We need a scissor jack to go in the boot with every one of our small cars, so about 200,000 a year. The user is a driver alone with a flat tyre, on firm, level ground with the handbrake on. It'll do a few dozen lifts in its life and lie in a damp boot for years in between. Its pocket is 450 mm long, 100 mm wide and 140 mm high, and I'd like it to weigh no more than 2.3 kg.

It lifts on the folded sill seam, which is up to 6 mm thick and hangs 170 mm above the road on a flat. It should take 350 kg there, 500 kg from 210 mm and 700 kg from 270 mm, and get the seam up to at least 310 mm. The saddle has to stay level within 5 degrees all the way, and the car must stay put wherever the driver lets go of the crank.

The crank is already in the tool kit: 150 mm throw, with a bayonet socket that slips over a 15 mm round stub and hooks behind a 6 x 35 mm cross pin. It needs 9 mm from the pin's axis to the first shoulder. Keep the hand force under 200 N and the full stroke under 60 turns. People will also start under a sill that's too low, or wind into the end stops, and heave with the full 200 N. Nothing should bend when they do.

# The design

**What the screw has to pull**

With four equal arms, screw pull is load divided by the tangent of the arm angle, so the low positions govern. I design above the brief: 400 kg from 160 mm, 600 kg from 200 mm and 800 kg from 254 mm, measured to the saddle's top. The seam sits about 5 mm below that.

- 160 mm: arms at 15.8°, 3.9 kN / 0.284 = 14 kN.
- 200 mm: 24.6°, 5.9 kN / 0.46 = 13 kN.
- 254 mm: 37.5°, 7.85 kN / 0.77 = 10 kN.

Below 160 mm the jack is meant to run up empty. If someone heaves there with 200 N, the crank gives 30 N m. On a greased Tr14x3 thread (friction 0.12 to 0.15) that pulls 30 N m / (6.25 mm x tan 11.5°) = 24 kN at most. Each arm then carries 12 kN / cos 16° = 12.5 kN. This abuse case sizes the pins, holes and screw.

**Arm length and the other main choices**

| Choice | Taken | Alternative | Why it loses |
|---|---|---|---|
| Arm length | 140 mm | 130 mm | At the same 59° the seam reaches only about 300 mm |
| | | 160 mm | The seam reaches 352 mm, 42 mm more than asked, at the cost of 0.19 kg |
| Thread | Tr14x3 | Tr12x3 | Its 8.5 mm core sees over 600 MPa combined stress at 30 N m |
| Lead | 3 mm | 2 mm | 133 mm of travel takes 66 turns |
| | | 4 mm | Lead angle 6.1°; a slick thread (friction 0.10) holds only to 5.9° |
| Screw thrust | Needle bearing | Plain collar | At 400 kg and 14 kN, thread and collar take 20.5 + 18.3 N m, or 259 N at the crank; even 350 kg takes 183 N |
| Lower arm sheet | 3 mm | 2 mm | Lighter, but the teeth lose a third of their strength |

The needle bearing adds almost no friction, so the thread must hold the car by itself. Its 4.4° lead angle is well under the 7 to 9° friction angle.

**Keeping the saddle level**

Two pivots in the foot and two in the saddle, 30 mm apart, would let the frame lean. Toothed sectors on the arm walls make each pair turn equally. They have a 30 mm pitch circle, module 5 and two teeth per wall. The two walls of an arm are half a pitch apart, so the same pressing, turned end for end, meshes with itself. Left and right need no separate dies.

I allow for a 500 N push along the screw at full height. That puts an estimated 4.1 kN on the lower teeth, which is why the lower arms are 3 mm thick.

**Nesting around the screw**

The widths build outward from the 28 mm bearing. The upper arms are 33 mm wide and 29 mm inside. The lower arms are 39.6 mm and the foot 45.2 mm, with 0.3 mm between nested walls. The arm webs stop short of the elbows to clear the screw and bearing, which swing past the webs' level as the arms steepen.

The foot pivots stand 54 mm above the ground. That height adds equally to the reach and to the closed height. The sole widens from 45 to 90 mm at its ends against sideways tipping.

**Stops and folding from one tube**

A sleeve on the screw is the top stop: the trunnions close on it with their axes 173 mm apart. It is crimped behind the thread's first turn. When the empty jack is wound down, the thread pushes the sleeve and the sleeve pushes the plain trunnion outward, so no spring is needed. The closed stop is the screw's tip, pinched to 18 mm wide, which also keeps the screw in the nut.

**Pieces, materials and processes at 200,000 a year**

| Piece | Material | Process | What it asks of the shape |
|---|---|---|---|
| Lower arms, 3 mm; upper arms, 2 mm | S355 (cold-forming grade) | Progressive die | One thickness, 3 mm inside bends, rounded tooth roots |
| Foot, 2.5 mm; saddle, 3 mm | S355 | Blank, press, trim, pierce | Gentle flare and wave; holes pierced after forming |
| Rivets | C10C | Cold-headed | A shoulder that sets the width |
| Trunnions | 23MnB4 | Cold-formed, cross-drilled; nut tapped | Hollow ends that roll over with little force |
| Lead screw | C45 | Thread rolled on 12.5 mm wire, head upset and turned | Wire at the thread's pitch diameter |
| Sleeve | S355 | Sawn tube, crimped | A bore that slides over the thread |

The frame is painted. Screw and sleeve are blackened, and thread, bearing and pivots are greased.

Bought parts are the cased 15 x 28 x 7.5 needle bearing (36 kN static), five M14 washers and a 6 x 35 grooved pin.

**Stresses that settle the sizes**

- Screw core, 10.5 mm: 24 kN / 86.6 mm² = 277 MPa tension, with 132 MPa shear from 30 N m. Combined, about 360 MPa against roughly 500 for drawn wire.
- Upper arm rivet holes: 6.2 kN / (10 x 2 mm) = 310 MPa. Sheet of 1.5 mm would see 413 MPa, above the steel's 355. The foot's smaller holes, 8 x 2.5 mm, also see 310.
- Rivet tails, 8 mm: 6.2 kN / 50 mm² = 123 MPa shear, against roughly 175 for cold-drawn C10C.
- Nut trunnion in bending: about 410 MPa, an estimate to be tested.

**Order of assembly**

1. Mesh the lower arms in the foot at equal angles and rivet them. Do the same with the upper arms and saddle.
2. Lower the upper half into the lower arms. Push in the trunnions, add washers and roll the ends over. Paint, with the nut's thread masked.
3. Press the drive pin into the screw and slide on the bearing and its washer.
4. Hold the sleeve in a cradle, pass the screw through the plain trunnion and sleeve, and wind it into the nut until the frame is half raised.
5. Crimp the sleeve in the open middle of the frame, then pinch the tip. Pinched earlier, it would not pass the nut.

**Check against the brief**

| Target | Verdict |
|---|---|
| Pocket 450 x 100 x 140 mm | Met: 363 x 90 x 124 mm closed |
| Mass 2.3 kg | Missed: 2.4 kg, mostly from the 3 mm lower arms and closed sole. At least 0.1 kg more has to be sought in the sole and webs, and it must be worked out how much they can lose and still bear the load |
| Seam at 170 mm, raised to 310 mm | Met: the saddle closes to 124 mm and lifts the seam to about 317 mm; its groove, 25 mm between ridges, takes the 6 mm thickness |
| 350 / 500 / 700 kg | Met by calculation for screw, rivets and rivet holes: 14 kN at most, against the 24 kN they are sized for, even when rated 400 / 600 / 800 kg from lower heights; arms, trunnions, foot and saddle to be tested |
| Level within 5° | To be tested; 0.4 mm backlash at 15 mm radius lets paired arms differ by 1.5° |
| Holds when released | Met by calculation, 4.4° against 7 to 9° |
| Car stays put when a stuck wheel is tugged | Missed: the lower teeth are too weak, see the first weak spot |
| Under 200 N | Met by calculation if greased: 14 kN x 6.25 mm x tan 13.2° = 20.5 N m, or 137 N at the crank, plus a little pivot friction |
| Under 60 turns | Met: 44 |
| Crank fit | Met: 15 mm stub, 6 x 35 mm pin, 9 mm to the collar |
| 200 N heave, low sill | Met by calculation for screw, rivets in shear and rivet holes; arms, trunnions and bearing to be tested |
| 200 N into the stops | Missed at the top: up to 24 kN needs 68 mm² of sleeve at 355 MPa, but its square ends touch the round trunnions at two small spots. The trunnions need flats there, and their bending worked out anew; closed stop to be tested |
| A few dozen lifts, years in a damp boot | To be tested |

Weak spots, of which I accept all but the first:

- The lower teeth start to yield at a push of about 690 N at full height, or on a slope of about 5° under 8 kN. The jack is for level ground only. Even there a driver tugging at a stuck wheel could push that hard and bring the car down, so the lower teeth must be coarser, on foot pivots set further apart. The side push they have to bear must be worked out and tested, and they will add some weight.
- A stronger heave of 250 N would pull up to 30 kN (friction 0.12), bring the nut to its yield point and load the rivet holes of the upper arms and foot beyond theirs.
- A lower foot would fold flatter, at the cost of the same height in reach.

The model that follows has neither the coarser teeth, the flats for the sleeve nor a lighter sole and webs yet. The changes to the teeth and trunnions must be made and tested before the jack is released. The one for weight can wait if you accept 2.4 kg or slightly more for now: will you?

design.py (build123d, millimetres) builds the pieces and their assembly, and ends with product, the parts list, where each made piece names the folder of its shop programs. Its other words: bodies: what moves as one, the first standing still; joins: how the copies of a body hold; joints: a tree, each at 0 in the pose drawn; stops: copies that meet at the end of a range; loops: pins that close a linkage; couples: gears, screws, belts and cables; order: each copy with the way it comes from, and how far; show: about six seconds of the product at work; set: formed after fitting; carries: the load of its use; yearly: how many are made in a year; spec: the ratings, loads, sizes and flows of such a product; lead: screwed in along its way.

FILE: design.py
"""It lifts 400 kg from 160 high, 600 kg from 200 and 800 kg from 254."""
from math import acos, atan, cos, degrees, pi, radians, sin, sqrt, tan

from build123d import *


# Linkage
ARM = 140  # lower arm, rivet to trunnion
LOWER_ANGLE, UPPER_ANGLE = 10, 8
PIVOT_X, PIVOT_Z = 15, 54  # foot rivets
REACH = ARM * cos(radians(LOWER_ANGLE))
ELBOW_X, ELBOW_Z = PIVOT_X + REACH, PIVOT_Z + REACH * tan(radians(LOWER_ANGLE))
SADDLE_Z = ELBOW_Z + REACH * tan(radians(UPPER_ANGLE))
PLAY, RIVET_PLAY, GAP = 0.2, 0.1, 0.3  # of a pin in an arm, of a rivet in its bracket, and between nested walls

# Sheet, radii of its bends, and widths over the walls
LOWER_T, UPPER_T = 3, 2  # the lower arms' teeth hold the raised jack against a push along the screw
ARM_BEND, RELIEF = 3, 1
FOOT_T, SADDLE_T, BRACKET_R = 2.5, 3, 6.5  # the radius is the outside one
UPPER_W = 33  # the thrust bearing lies between its walls
LOWER_W = UPPER_W + 2 * (GAP + LOWER_T)
FOOT_W = LOWER_W + 2 * (GAP + FOOT_T)
SADDLE_W = UPPER_W + 2 * (GAP + SADDLE_T)

# Arms: heights over the web of the two holes and of the wall beside the hub, and where the web starts and ends
LOWER = dict(t=LOWER_T, width=LOWER_W, angle=LOWER_ANGLE, pivot=15.5, elbow=23.5, wall=31, web=(8, 115))
UPPER = dict(t=UPPER_T, width=UPPER_W, angle=UPPER_ANGLE, pivot=19.5, elbow=21.5, wall=32, web=(0, 128))
RAMP, EYE_BLEND = 13, 35
WEB_HOLE, WEB_HOLES = 15, range(24, 97, 24)  # lighten and drain the lower arm
TAPER, TAPER_SHORT = 35, 1  # so many degrees of each bend run on past the web, and taper out just short of the eye
RIB_L, RIB_W, RIB_R, RIB_H = 84, 9, 3, 1.5  # floor of the upper arm's sunk rib; of even width
RIB_AT, RIB_ANGLE = (70, 2.5), 5

# Sectors of stub teeth, module 5, pitch 15.7, meshing 8 deep; at full height a tooth of each wall bears near its pitch circle.
# An arm's two walls are half a pitch apart, so one pressing serves both sides
TEETH, SECTOR, FIRST_TOOTH, HUB_ANGLES = 6, 2, 96, (60, 230)
PRESSURE_ANGLE, BACKLASH = 30, 0.4  # of a mesh; each tooth gives half
TIP_R, ROOT_R, TIP_FILLET, ROOT_FILLET = 19, 10.5, 1, 2

# Foot, with a closed sole
FOOT_L, FOOT_H, FOOT_TOP, FOOT_HEEL = 133, 70, 74, 20
FOOT_TOP_R, FOOT_HEEL_R = 14, 25
FLARE_W, FLARE_FROM, FLARE_R = 90, 33, 45  # the sole widens toward its ends

# Saddle, from its rivets: two ridges, and between them the groove for the car's sill seam
CHEEK_R, NECK_R = 17, 2
RIDGE_X, RIDGE_Z, RIDGE_R, GROOVE_R = 12.5, 31.5, 7.5, 5
SADDLE_TOP, SADDLE_NECK, SADDLE_SLOPE = 45, 40, 37
OVERRUN = 15  # the forms of foot and saddle reach so far past the trimmed rim

# Rivets; a head is (diameter, height, radius of its edge)
RIVET_HEAD = (14, 3, 2)
RIVET_D, TAIL_D, TAIL_HEAD, LEAD_IN = 10, 8, (12, 2.5, 2), 0.4

# Trunnions; their hollow ends are rolled over ISO 7089 M14 washers (bore, diameter, thickness),
# with too little force to close the cross holes
WASHER, RIM = (15, 28, 2.5), (19, 1.6, 1.2)
TRUNNION_D, SPIGOT_D, TRUNNION_EDGE = 25, 14.8, 0.5
HOLLOW_D, HOLLOW_DEPTH = 11.5, 2  # of the spigots, under the washer's outer face
TRUNNION_L = LOWER_W + 2 * GAP
SCREW_HOLE, FLAT = 14.3, 9  # the plain trunnion's flat takes the bearing; the arms bear on its round side

# Thread Tr14x3 (ISO 2904), rolled on the screw and tapped in the nut. Its lead angle of 4.4 degrees holds the load by itself
SCREW_D, LEAD, FLANK, CORE_D = 14, 3, 30, 10.5
NUT_MOUTH = 14.8  # countersink; the nut's thread is left at its major diameter

# Needle thrust bearing, cage AXK 1528 (ISO 3031) between two races in a sheet case, backed by a fifth washer
BEARING_BORE, BEARING_D, BEARING_H, RACE_H, RACE_BORE, CASE_T = 15, 28, 7.5, 2.75, 15.5, 0.5
COLLAR_X = -ELBOW_X - FLAT - WASHER[2] - BEARING_H
NUT_AT = ELBOW_X - COLLAR_X

# Lead screw, from the face of its collar
SHANK_D = SCREW_D - LEAD / 2
NECK_D, NECK_L = 14.9, 3  # centres the bearing
COLLAR_D, COLLAR_H = 19, 3
HEAD_D, HEAD_H, HEAD_EDGE = 15, 15.5, 0.8
PIN_D, PIN_L, PIN_TILT = 6, 35, 40  # ISO 8742 grooved pin, which the bayonet socket of the car's crank turns
PIN_AT = 12  # room for the socket to hook behind the pin, and to slope clear of the road
SHUT = 0.5  # the nut's travel left until the jack is closed, with the saddle's rivets still 3 clear of the sleeve
PINCH_W, PINCH_T, PINCH_L, TIP_EDGE = 18, 7.5, 7, 1.5  # the pinched tip meets the nut when closed
PINCH_AT = NUT_AT + TRUNNION_D / 2 + SHUT
SCREW_L = PINCH_AT + PINCH_L

# Sleeve, a tube of (diameter, wall): the trunnions close on it at full height. Its waist is crimped behind the thread's
# first turn, which pushes it against the plain trunnion to fold the empty jack
SLEEVE_TUBE, SLEEVE_L, END_PLAY = (18, 1.5), 148, 0.3
WAIST_L, WAIST_SLOPE, OVER_THREAD = 8, 3, 9  # two half dies reach the waist in the open middle of the half-raised frame
SLEEVE_X = -ELBOW_X + TRUNNION_D / 2 + END_PLAY
THREAD_FROM = SLEEVE_X - COLLAR_X + SLEEVE_L - OVER_THREAD

CENTRED_UP = (Align.CENTER, Align.CENTER, Align.MIN)


def corners(sketch, *places):
    """The sketch's vertices nearest to these places."""
    return [sketch.vertices().sort_by_distance((*place, 0))[0] for place in places]


def eye_centre(arm):
    """The trunnion's hole from the rivet's, along the web and up from it."""
    rise = arm["elbow"] - arm["pivot"]
    return sqrt((REACH / cos(radians(arm["angle"]))) ** 2 - rise**2), rise


def tooth():
    """One tooth along +x, with involute flanks."""
    base_r = PIVOT_X * cos(radians(PRESSURE_ANGLE))

    def flank(r):
        involute = [tan(a) - a for a in (radians(PRESSURE_ANGLE), acos(base_r / r))]
        half = pi / TEETH / 2 - BACKLASH / PIVOT_X / 4 + involute[0] - involute[1]
        return Vector(r, 0).rotate(Axis.Z, degrees(half))

    with BuildSketch(mode=Mode.PRIVATE) as sketch:
        with BuildLine():
            base, tip = flank(base_r), flank(TIP_R)
            side = [Line((0, base.Y), base), Spline(*[flank(base_r + (TIP_R - base_r) * (k / 5) ** 2) for k in range(6)])]
            mirror(side, Plane.XZ)
            Line(tip, (tip.X, -tip.Y))
            Line((0, base.Y), (0, -base.Y))
        make_face()
        fillet(sketch.vertices().group_by(Axis.X)[-1], TIP_FILLET)
    return sketch.sketch


def arm_wall(arm, side):
    """Outline of the wall on that side, about the rivet hole, down to the start of the bend."""
    eye, start = eye_centre(arm), arm["web"][0]
    bend, top = arm["t"] + ARM_BEND - arm["pivot"], arm["wall"] - arm["pivot"]
    eye_r = eye[1] - bend
    back = (eye[0], top if arm is LOWER else eye[1] + eye_r)
    neck, heel = (Vector(ROOT_R, 0).rotate(Axis.Z, angle) for angle in HUB_ANGLES)
    pitch, one_tooth = 360 / TEETH, tooth()
    with BuildSketch(mode=Mode.PRIVATE) as wall:
        with BuildLine():
            Polyline(heel, (heel.X / 2, bend + RELIEF), (start, bend + RELIEF), (start, bend), (eye[0], bend), back, (RAMP, top), neck)
            RadiusArc(heel, neck, ROOT_R)
        make_face()
        with Locations(eye):
            Circle(eye_r)
        with PolarLocations(0, SECTOR, FIRST_TOOTH + (side > 0) * pitch / 2, SECTOR * pitch):
            add(one_tooth)
        fillet([v for v in wall.vertices() if abs(Vector(v).length - ROOT_R) < 0.01 and v.Y > heel.Y + 0.1], ROOT_FILLET)
        fillet(corners(wall, (start, bend + RELIEF)), 0.9 * RELIEF)
        fillet(corners(wall, (RAMP, top)), RAMP)
        if arm is LOWER:
            fillet(corners(wall, (eye[0] - eye_r, top)), EYE_BLEND)
    return wall.sketch


def make_arm(arm):
    """A channel about its rivet hole: the web lies along +x, under the holes."""
    half, (start, end), eye = arm["width"] / 2, arm["web"], eye_centre(arm)
    t = arm["t"]
    outer = ARM_BEND + t
    bend = outer - arm["pivot"]
    walls = {side: arm_wall(arm, side) for side in (-1, 1)}
    with BuildPart(mode=Mode.PRIVATE) as part:
        with BuildSketch(Plane.YZ.offset(start)), Locations((0, bend)):
            SlotOverall(arm["width"], 2 * outer)
            SlotOverall(arm["width"] - 2 * t, 2 * ARM_BEND, mode=Mode.SUBTRACT)
            Rectangle(arm["width"], arm["width"], align=(Align.CENTER, Align.MIN), mode=Mode.SUBTRACT)
        extrude(amount=eye[0] - start)
        with Locations((end, 0, bend)):
            Box(ARM, 2 * (half - outer) + 1, 4 * outer, align=(Align.MIN, Align.CENTER, Align.CENTER), mode=Mode.SUBTRACT)
        for side in walls:
            axis = Vector(end, side * (half - outer), bend)
            with BuildSketch(Plane(axis, (0, 1, 0), (1, 0, 0)), mode=Mode.PRIVATE) as notch:
                Rectangle(4 * outer, 2 * outer, -side * TAPER, align=(Align.CENTER, Align.MAX))
            run = (2 * (eye[0] - TAPER_SHORT - end), 0, 0)
            add(Solid.extrude_linear_with_rotation(notch.sketch.face(), axis, run, 2 * side * TAPER), mode=Mode.SUBTRACT)
        for side, wall in walls.items():
            with BuildSketch(Plane.XZ.offset(-side * (half - t / 2))):
                add(wall)
                Circle((RIVET_D + PLAY) / 2, mode=Mode.SUBTRACT)
                with Locations(eye):
                    Circle((TRUNNION_D + PLAY) / 2, mode=Mode.SUBTRACT)
            extrude(amount=t / 2, both=True)
    return part.part


def make_lower_arm():
    channel = make_arm(LOWER)
    with BuildPart() as part:
        add(channel)
        with BuildSketch(Plane.XY.offset(-LOWER["pivot"])), Locations(*[(x, 0) for x in WEB_HOLES]):
            Circle(WEB_HOLE / 2)
        extrude(amount=LOWER_T, mode=Mode.SUBTRACT)
    return part.part


def make_upper_arm():
    channel = make_arm(UPPER)
    with BuildPart() as part:
        add(channel)
        for side in (-1, 1):
            for face, mode in ((UPPER_W / 2 - UPPER_T, Mode.ADD), (UPPER_W / 2, Mode.SUBTRACT)):
                for depth, slope in ((0, RIB_H), (RIB_H, 0)):
                    with BuildSketch(Plane.XZ.offset(side * (face - depth))), Locations(RIB_AT):
                        RectangleRounded(RIB_L + 2 * slope, RIB_W + 2 * slope, RIB_R + slope, rotation=RIB_ANGLE)
                loft(mode=mode)
    return part.part


def foot_form(inset):
    """The foot's outside as a solid, or with an inset of one thickness its inside."""
    slope = (FLARE_W - FOOT_W) / (FOOT_L - 2 * FLARE_FROM)
    reach = FOOT_L / 2 + OVERRUN
    waist = FOOT_W / 2 - inset
    knee = FLARE_FROM + inset * (sqrt(1 + slope**2) - 1) / slope
    end = waist + (reach - knee) * slope
    with BuildPart(mode=Mode.PRIVATE) as form:
        with BuildSketch(Plane.XY.offset(inset)):
            with BuildLine():
                FilletPolyline((-reach, end), (-knee, waist), (knee, waist), (reach, end), radius=FLARE_R + inset)
                mirror(about=Plane.XZ)
                Line((-reach, end), (-reach, -end))
                Line((reach, end), (reach, -end))
            make_face()
        extrude(amount=FOOT_H + OVERRUN - inset, dir=(0, 0, 1))
        sole = form.edges().group_by(Axis.Z)[0]
        fillet([e for e in sole if abs(e.center().Y) > 1], BRACKET_R - inset)
    return form.part


def bracket_holes(width, z):
    """Rivet holes of foot or saddle: the shank passes the near wall, the tail the far one."""
    with BuildPart(mode=Mode.PRIVATE) as holes:
        for d, way in ((RIVET_D, 1), (TAIL_D, -1)):
            with BuildSketch(Plane.XZ), Locations((-PIVOT_X, z), (PIVOT_X, z)):
                Circle((d + RIVET_PLAY) / 2)
            extrude(amount=way * width)
    return holes.part


def make_foot():
    outside, inside, holes = foot_form(0), foot_form(FOOT_T), bracket_holes(FOOT_W, PIVOT_Z)
    with BuildPart() as part:
        add(outside)
        add(inside, mode=Mode.SUBTRACT)
        with BuildSketch(Plane.XZ) as side:
            half = [(FOOT_L / 2, -1), (FOOT_L / 2, FOOT_HEEL), (FOOT_TOP / 2, FOOT_H)]
            Polygon(*half, *[(-x, z) for x, z in half[::-1]], align=None)
            fillet(side.vertices().group_by(Axis.Y)[1], FOOT_HEEL_R)
            fillet(side.vertices().group_by(Axis.Y)[-1], FOOT_TOP_R)
        extrude(amount=FLARE_W, both=True, mode=Mode.INTERSECT)
        add(holes, mode=Mode.SUBTRACT)
    return part.part


def saddle_top(x):
    """Height of the slopes that fall from a ridge."""
    return RIDGE_Z - abs(abs(x) - RIDGE_X) * tan(radians(SADDLE_SLOPE))


def saddle_form(inset):
    """The saddle's outside as a solid, or with an inset of one thickness its inside."""
    drop, low = inset / cos(radians(SADDLE_SLOPE)), -CHEEK_R - OVERRUN
    side = PIVOT_X + CHEEK_R + 8
    with BuildPart(mode=Mode.PRIVATE) as form:
        with BuildSketch(Plane.XZ) as profile:
            wave = [(x, saddle_top(x) - drop) for x in (side, RIDGE_X, 0, -RIDGE_X, -side)]
            Polygon((-side, low), (side, low), *wave, align=None)
            fillet(corners(profile, wave[1], wave[3]), RIDGE_R - inset)
            fillet(corners(profile, wave[2]), GROOVE_R + inset)
        extrude(amount=SADDLE_W / 2 - inset, both=True)
        top = [e for e in form.edges() if abs(e.center().Y) > 1 and abs(e.center().X) < side - 1 and e.center().Z > 0]
        fillet(top, BRACKET_R - inset)
    return form.part


def make_saddle():
    outside, inside, holes = saddle_form(0), saddle_form(SADDLE_T), bracket_holes(SADDLE_W, 0)
    with BuildPart() as part:
        add(outside)
        add(inside, mode=Mode.SUBTRACT)
        with BuildSketch(Plane.XZ) as side:
            SlotCenterToCenter(2 * PIVOT_X, 2 * CHEEK_R)
            neck, lip = SADDLE_NECK / 2, SADDLE_TOP / 2
            under_lip = saddle_top(lip) - (lip - neck) / tan(radians(SADDLE_SLOPE))
            half = [(neck, 0), (neck, under_lip), (lip + 1, saddle_top(lip) + 1 / tan(radians(SADDLE_SLOPE))), (lip + 1, RIDGE_Z)]
            Polygon(*half, *[(-x, z) for x, z in half[::-1]], align=None)
            fillet(corners(side, (-neck, CHEEK_R), (neck, CHEEK_R)), NECK_R)
        extrude(amount=SADDLE_W, both=True, mode=Mode.INTERSECT)
        add(holes, mode=Mode.SUBTRACT)
    return part.part


def half_section(profile):
    """A sketch from its corners, (r, z) or (r, z, fillet)."""
    with BuildSketch(mode=Mode.PRIVATE) as sketch:
        Polygon(*[p[:2] for p in profile], align=None)
        for r, z, radius in [p for p in profile if len(p) == 3]:
            fillet(corners(sketch, (r, z)), radius)
    return sketch.sketch


def turned(profile):
    section = half_section(profile)
    with BuildPart(mode=Mode.PRIVATE) as part:
        with BuildSketch(Plane.XZ):
            add(section)
        revolve(axis=Axis.Z)
    return part.part


def upset_end(d, z, head):
    """End of a profile: a spigot of diameter d, upset from z on."""
    head_d, height, edge = head
    return [(d / 2, z), (head_d / 2, z), (head_d / 2, z + height, edge), (0, z + height)]


def rivet_profile(width, wall, end=upset_end):
    """Along +z from under the head; the shoulder keeps the bracket's walls off the arm."""
    head_d, height, edge = RIVET_HEAD
    shoulder = width - wall
    return [(0, -height), (head_d / 2, -height, edge), (head_d / 2, 0), (RIVET_D / 2, 0, 0.2), (RIVET_D / 2, shoulder, LEAD_IN),
            (TAIL_D / 2, shoulder), *end(TAIL_D, width, TAIL_HEAD)]


def make_foot_rivet():
    return turned(rivet_profile(FOOT_W, FOOT_T))


def make_saddle_rivet():
    return turned(rivet_profile(SADDLE_W, SADDLE_T))


def rolled_end(z):
    """End of a profile: a hollow spigot whose rim is rolled over from z on."""
    rim_d, height, edge = RIM
    return [(SPIGOT_D / 2, z), (rim_d / 2, z), (rim_d / 2, z + height, edge), (HOLLOW_D / 2, z + height, edge),
            (HOLLOW_D / 2, z - HOLLOW_DEPTH, edge), (0, z - HOLLOW_DEPTH)]


def trunnion_profile(end=rolled_end):
    shoulder, r = TRUNNION_L / 2, TRUNNION_D / 2
    half = [(r, shoulder - TRUNNION_EDGE), (r - TRUNNION_EDGE / 2, shoulder), (SPIGOT_D / 2, shoulder), *end(shoulder + WASHER[2])]
    return [(r, -z, *edge) for r, z, *edge in half[::-1]] + half


def make_plain_trunnion(end=rolled_end):
    """Along y; the screw passes along z."""
    body = turned(trunnion_profile(end))
    with BuildPart() as part:
        add(body, rotation=(90, 0, 0))
        with Locations((0, 0, -FLAT)):
            Box(TRUNNION_D, TRUNNION_L + 1, TRUNNION_D, align=(Align.CENTER, Align.CENTER, Align.MAX), mode=Mode.SUBTRACT)
        Hole(SCREW_HOLE / 2)
    return part.part


def make_nut_trunnion(end=rolled_end):
    """Along y, threaded along z."""
    body = turned(trunnion_profile(end))
    with BuildPart() as part:
        add(body, rotation=(90, 0, 0))
        Hole(SCREW_D / 2)
        with Locations(Plane.XY.offset(TRUNNION_D / 2 - NUT_MOUTH / 2), (-Plane.XY).offset(TRUNNION_D / 2 - NUT_MOUTH / 2)):
            Cone(0, NUT_MOUTH / 2, NUT_MOUTH / 2, align=CENTRED_UP, mode=Mode.SUBTRACT)
    return part.part


def thread_groove():
    """One right-hand turn of the trapezoidal groove, from z = 0 on +x; it is half a pitch wide at the shank's diameter."""
    side = [(d / 2, LEAD / 4 + (d - SHANK_D) / 2 * tan(radians(FLANK / 2))) for d in (CORE_D, SCREW_D + 0.4)]
    with BuildPart(mode=Mode.PRIVATE) as groove:
        with BuildSketch(Plane.XZ):
            Polygon(*[(r, -z) for r, z in side], *side[::-1], align=None)
        with BuildLine():
            Helix(LEAD, LEAD, CORE_D / 2)
        sweep(is_frenet=True)
    return groove.part


def make_lead_screw(pinched=True):
    """Along +z from the face of the collar; the pinched tip lies along the nut's axis when it meets the nut."""
    top, head, collar, neck, shank, crest = -COLLAR_H - HEAD_H, HEAD_D / 2, COLLAR_D / 2, NECK_D / 2, SHANK_D / 2, SCREW_D / 2
    body = turned([(0, top), (head - HEAD_EDGE, top), (head, top + HEAD_EDGE), (head, -COLLAR_H, 0.4), (collar, -COLLAR_H), (collar, 0),
                   (neck, 0), (neck, NECK_L), (shank, NECK_L), (shank, THREAD_FROM), (crest, THREAD_FROM),
                   (crest, SCREW_L - TIP_EDGE), (crest - TIP_EDGE, SCREW_L), (0, SCREW_L)])
    groove = thread_groove()
    with BuildPart() as part:
        add(body, rotation=(0, 0, 45))
        with Locations(*[(0, 0, z) for z in range(round(THREAD_FROM), int(SCREW_L) + LEAD, LEAD)]):
            add(groove, mode=Mode.SUBTRACT)
        with Locations((0, 0, -PIN_AT)):
            Cylinder(PIN_D / 2, 2 * HEAD_D, rotation=(90, 0, 0), mode=Mode.SUBTRACT)
        if pinched:
            split(bisect_by=Plane.XY.offset(PINCH_AT), keep=Keep.BOTTOM)
            with BuildSketch(Plane.XY.offset(PINCH_AT)):
                SlotOverall(PINCH_W, PINCH_T, rotation=90 - PIN_TILT + 360 * SHUT / LEAD)
            extrude(amount=PINCH_L)
    return part.part


def ring(bore, d, height):
    with BuildPart(mode=Mode.PRIVATE) as part:
        Cylinder(d / 2, height, align=CENTRED_UP)
        Hole(bore / 2)
    return part.part


def make_sleeve():
    """As crimped: the waist lies on the shank, and its slope against the thread."""
    d, wall = SLEEVE_TUBE
    bore, waist_d = d - 2 * wall, sqrt(SHANK_D**2 + 4 * wall * (d - wall))
    far = SLEEVE_L - OVER_THREAD - WAIST_SLOPE * (SCREW_D - SHANK_D) / (bore - SHANK_D)
    near = far - WAIST_L

    def face(r, waist):
        return [(r, 0), (r, near - WAIST_SLOPE), (waist, near), (waist, far), (r, far + WAIST_SLOPE), (r, SLEEVE_L)]

    return turned(face(d / 2, waist_d / 2) + face(bore / 2, SHANK_D / 2)[::-1])


def make_shaft_race():
    race = ring(BEARING_BORE, BEARING_D - 2 * CASE_T - PLAY, RACE_H)
    return chamfer(race.edges().filter_by(GeomType.CIRCLE).group_by(Axis.Z)[0], 0.3)


def make_housing_race():
    # With the needles and their cage as one plain ring, and the case that reaches over the shaft race
    with BuildPart() as part:
        with Locations((0, 0, CASE_T)):
            Cylinder(BEARING_D / 2, BEARING_H - CASE_T, align=CENTRED_UP)
        Cylinder(BEARING_D / 2 - CASE_T, RACE_H, align=CENTRED_UP, mode=Mode.SUBTRACT)
        Hole(RACE_BORE / 2)
    return part.part


def make_drive_pin():
    # The three raised grooves that grip in its middle are left off
    with BuildPart() as part:
        Cylinder(PIN_D / 2, PIN_L, align=CENTRED_UP)
        chamfer(part.edges().filter_by(GeomType.CIRCLE), 0.8)
    return part.part


def arm_place(arm, side):
    run, rise = eye_centre(arm)
    lean = arm["angle"] - degrees(atan(rise / run))
    z, flip = (PIVOT_Z, 0) if arm is LOWER else (SADDLE_Z, 180)
    return Pos(side * PIVOT_X, 0, z) * Rot(0, 0, 90 - 90 * side) * Rot(flip, 0, 0) * Rot(0, -lean, 0)


def on_screw(x, turn=0):
    return Pos(x, 0, ELBOW_Z) * Rot(turn, 0, 0) * Rot(0, 90, 0)

if __name__ == "__main__":
    lower_arm, upper_arm, washer = make_lower_arm(), make_upper_arm(), ring(*WASHER)
    foot_rivet, saddle_rivet = make_foot_rivet(), make_saddle_rivet()
    sides, facing = (-1, 1), Rot(-90, 0, 0)
    assembly = Compound(children=[
        Location() * make_foot(),  # Foot-1
        *[arm_place(LOWER, s) * lower_arm for s in sides],  # Lower arm
        *[arm_place(UPPER, s) * upper_arm for s in sides],  # Upper arm
        Pos(0, 0, SADDLE_Z) * make_saddle(),  # Saddle-1
        *[Pos(s * PIVOT_X, -FOOT_W / 2, PIVOT_Z) * facing * foot_rivet for s in sides],  # Foot rivet
        *[Pos(s * PIVOT_X, -SADDLE_W / 2, SADDLE_Z) * facing * saddle_rivet for s in sides],  # Saddle rivet
        on_screw(-ELBOW_X) * make_plain_trunnion(),  # Plain trunnion-1
        on_screw(ELBOW_X) * make_nut_trunnion(),  # Nut trunnion-1
        *[Pos(s * ELBOW_X, k * TRUNNION_L / 2, ELBOW_Z) * Rot(-90 * k, 0, 0) * washer for s in sides for k in sides],  # Trunnion washer
        on_screw(COLLAR_X, PIN_TILT) * make_lead_screw(),  # Lead screw-1
        on_screw(COLLAR_X - PIN_AT, PIN_TILT) * facing * Pos(0, 0, -PIN_L / 2) * make_drive_pin(),  # Drive pin-1
        on_screw(COLLAR_X) * make_shaft_race(),  # Bearing shaft race-1
        on_screw(COLLAR_X) * make_housing_race(),  # Bearing housing race-1
        on_screw(COLLAR_X + BEARING_H) * washer,  # Bearing washer-1
        on_screw(SLEEVE_X) * make_sleeve(),  # Sleeve-1
    ])

# Turns of the screw, in degrees, at which the nut meets the pinched tip and the sleeve
CLOSED = -SHUT / LEAD * 360
RAISED = (ELBOW_X - TRUNNION_D / 2 - SLEEVE_X - SLEEVE_L) / LEAD * 360
X, Y = [1, 0, 0], [0, 1, 0]

LEFT_ELBOW, RIGHT_ELBOW = [-ELBOW_X, 0, ELBOW_Z], [ELBOW_X, 0, ELBOW_Z]
# The frame, with its rivets, trunnions and washers, is painted after riveting; each piece lists the paint itself
SHEET = {"material": "structural steel S355", "finish": "black paint"}  # the cold-forming grade S355MC, which folds on one thickness
RIVET = {"material": "cold-heading steel C10C", "finish": "black paint"}
TRUNNION = {"material": "bolt steel 23MnB4", "finish": "black paint"}
BEARING = {"bought": "cased needle thrust bearing 15 x 28 x 7.5, greased, static rating 36 kN",
           "material": "bearing steel 100Cr6", "finish": "steel"}
THREAD = {"d": SCREW_D, "pitch": LEAD}

product = {
    "name": "Car scissor jack",
    "yearly": 200000,
    "pieces": {
        "Foot": {"folder": "foot", **SHEET},
        "Lower arm": {"folder": "lower_arm", **SHEET},
        "Upper arm": {"folder": "upper_arm", **SHEET},
        "Saddle": {"folder": "saddle", **SHEET},
        "Foot rivet": {"folder": "foot_rivet", "set": True, **RIVET},
        "Saddle rivet": {"folder": "saddle_rivet", "set": True, **RIVET},
        "Plain trunnion": {"folder": "plain_trunnion", "set": True, **TRUNNION},
        "Nut trunnion": {"folder": "nut_trunnion", "set": True, **TRUNNION,
                         "threads": [{"male": False, **THREAD, "from": [0, 0, -TRUNNION_D / 2], "to": [0, 0, TRUNNION_D / 2]}]},
        "Lead screw": {"folder": "lead_screw", "set": True, "material": "steel C45", "finish": "blackened steel",
                       "threads": [{"male": True, **THREAD, "from": [0, 0, THREAD_FROM], "to": [0, 0, PINCH_AT]}]},
        "Sleeve": {"folder": "sleeve", "set": True, "material": "structural steel S355", "finish": "blackened steel"},
        "Trunnion washer": {"bought": "ISO7089 M14", "finish": "black paint"},
        "Bearing washer": {"bought": "ISO7089 M14", "finish": "zinc steel"},
        "Drive pin": {"bought": "grooved pin ISO 8742 6 x 35", "material": "steel", "finish": "zinc steel"},
        "Bearing shaft race": BEARING,
        "Bearing housing race": BEARING,
    },
    "bodies": {
        "foot": ["Foot-1", "Foot rivet-1", "Foot rivet-2"],
        "lower left": ["Lower arm-1"],
        "lower right": ["Lower arm-2"],
        "upper left": ["Upper arm-1"],
        "upper right": ["Upper arm-2"],
        "saddle": ["Saddle-1", "Saddle rivet-1", "Saddle rivet-2"],
        # Washer and races lie loose, shut in between collar and trunnion; the pull holds each to its side
        "trunnion": ["Plain trunnion-1", "Trunnion washer-1", "Trunnion washer-2", "Bearing washer-1", "Bearing housing race-1"],
        "nut": ["Nut trunnion-1", "Trunnion washer-3", "Trunnion washer-4"],
        "screw": ["Lead screw-1", "Drive pin-1", "Bearing shaft race-1", "Sleeve-1"],
    },
    "joins": [
        *[[f"{bracket} rivet-{k}", f"{bracket}-1", "stake"] for bracket in ("Foot", "Saddle") for k in (1, 2)],
        *[["Plain trunnion-1", f"Trunnion washer-{k}", "stake"] for k in (1, 2)],
        *[["Nut trunnion-1", f"Trunnion washer-{k}", "stake"] for k in (3, 4)],
        ["Drive pin-1", "Lead screw-1", "press"],
        ["Sleeve-1", "Lead screw-1", "crimp"],
    ],
    # Only the screw is driven, by the car's own crank. The hinges follow it through 50 degrees and list no range
    "joints": [
        {"name": "lower right", "type": "hinge", "on": "foot", "moves": "lower right", "at": [PIVOT_X, 0, PIVOT_Z], "axis": Y},
        {"name": "lower left", "type": "hinge", "on": "foot", "moves": "lower left", "at": [-PIVOT_X, 0, PIVOT_Z], "axis": Y},
        {"name": "nut", "type": "hinge", "on": "lower right", "moves": "nut", "at": RIGHT_ELBOW, "axis": Y},
        {"name": "trunnion", "type": "hinge", "on": "lower left", "moves": "trunnion", "at": LEFT_ELBOW, "axis": Y},
        {"name": "upper left", "type": "hinge", "on": "trunnion", "moves": "upper left", "at": LEFT_ELBOW, "axis": Y},
        {"name": "saddle", "type": "hinge", "on": "upper left", "moves": "saddle", "at": [-PIVOT_X, 0, SADDLE_Z], "axis": Y},
        {"name": "upper right", "type": "hinge", "on": "saddle", "moves": "upper right", "at": [PIVOT_X, 0, SADDLE_Z], "axis": Y},
        {"name": "crank", "type": "screw", "on": "nut", "moves": "screw", "at": RIGHT_ELBOW, "axis": X, "pitch": LEAD,
         "range": [CLOSED, RAISED]},
    ],
    "loops": [
        {"between": ["upper right", "nut"], "at": RIGHT_ELBOW, "axis": Y},
        {"between": ["trunnion", "screw"], "at": LEFT_ELBOW, "axis": X},
    ],
    "couples": [
        {"follows": "lower left", "drive": "lower right", "ratio": -1, "between": ["Lower arm-1", "Lower arm-2"]},
        {"follows": "upper right", "drive": "saddle", "ratio": 1, "between": ["Upper arm-2", "Upper arm-1"]},
    ],
    "stops": [
        {"joint": "crank", "at": CLOSED, "between": ["Lead screw-1", "Nut trunnion-1"]},
        {"joint": "crank", "at": RAISED, "between": ["Sleeve-1", "Nut trunnion-1"]},
    ],
    "order": [
        {"put": ["Foot-1"]},
        {"put": ["Lower arm-1"], "from": [0, 0, 1], "travel": 40},
        {"put": ["Foot rivet-1"], "from": [0, -1, 0], "travel": 60},
        {"put": ["Lower arm-2"], "from": [1, 0, 0], "travel": 80},
        {"put": ["Foot rivet-2"], "from": [0, -1, 0], "travel": 60},
        {"group": "top", "steps": [
            {"put": ["Saddle-1"]},
            {"put": ["Upper arm-1"], "from": [-1, 0, 0], "travel": 50},
            {"put": ["Saddle rivet-1"], "from": [0, -1, 0], "travel": 55},
            {"put": ["Upper arm-2"], "from": [1, 0, 0], "travel": 50},
            {"put": ["Saddle rivet-2"], "from": [0, -1, 0], "travel": 55},
        ]},
        {"put": ["@top"], "from": [0, 0, 1], "travel": 50},
        {"put": ["Plain trunnion-1"], "from": [0, -1, 0], "travel": 55},
        # A cradle holds the sleeve in line for the screw; it is laid in from the side once the frame is painted
        {"put": ["Sleeve-1"], "from": X, "travel": 360},
        {"put": ["Nut trunnion-1"], "from": [0, -1, 0], "travel": 55},
        {"put": ["Trunnion washer-1", "Trunnion washer-3"], "from": [0, -1, 0], "travel": 15},
        {"put": ["Trunnion washer-2", "Trunnion washer-4"], "from": [0, 1, 0], "travel": 15},
        {"group": "spindle", "steps": [
            {"put": ["Lead screw-1"]},
            {"put": ["Drive pin-1"], "from": [0, -cos(radians(PIN_TILT)), -sin(radians(PIN_TILT))], "travel": 30},
            {"put": ["Bearing shaft race-1", "Bearing housing race-1"], "from": X, "travel": 395},
            {"put": ["Bearing washer-1"], "from": X, "travel": 395},
        ]},
        # Thread, nut and pivots are greased (lithium, NLGI 2). The screw slides as far as the nut and is wound in until the
        # frame is half raised; then the sleeve is crimped and the tip pinched
        {"put": ["@spindle"], "from": [-1, 0, 0], "travel": 400, "lead": LEAD, "at": LEFT_ELBOW},
    ],
    # The rating from 254 high. Like any scissor jack it lifts less lower down and runs up empty from the closed pose
    # Each rated load pulls the screw with 14 kN at most
    "carries": [{"on": ["Saddle-1"], "newtons": 8000}],
    "spec": {
        "size": [363, None, 127],
        "grams": 2400,
        "loads": [{"joint": "crank", "newton_metres": 37.5}],
        "work": [{"drive": "crank", "by": "arm", "out": "lower left", "travel": 49}],
    },
    "show": [{"move": {"crank": RAISED}, "seconds": 4, "steady": True}, {"move": {"crank": 0}, "seconds": 3, "steady": True}],
}
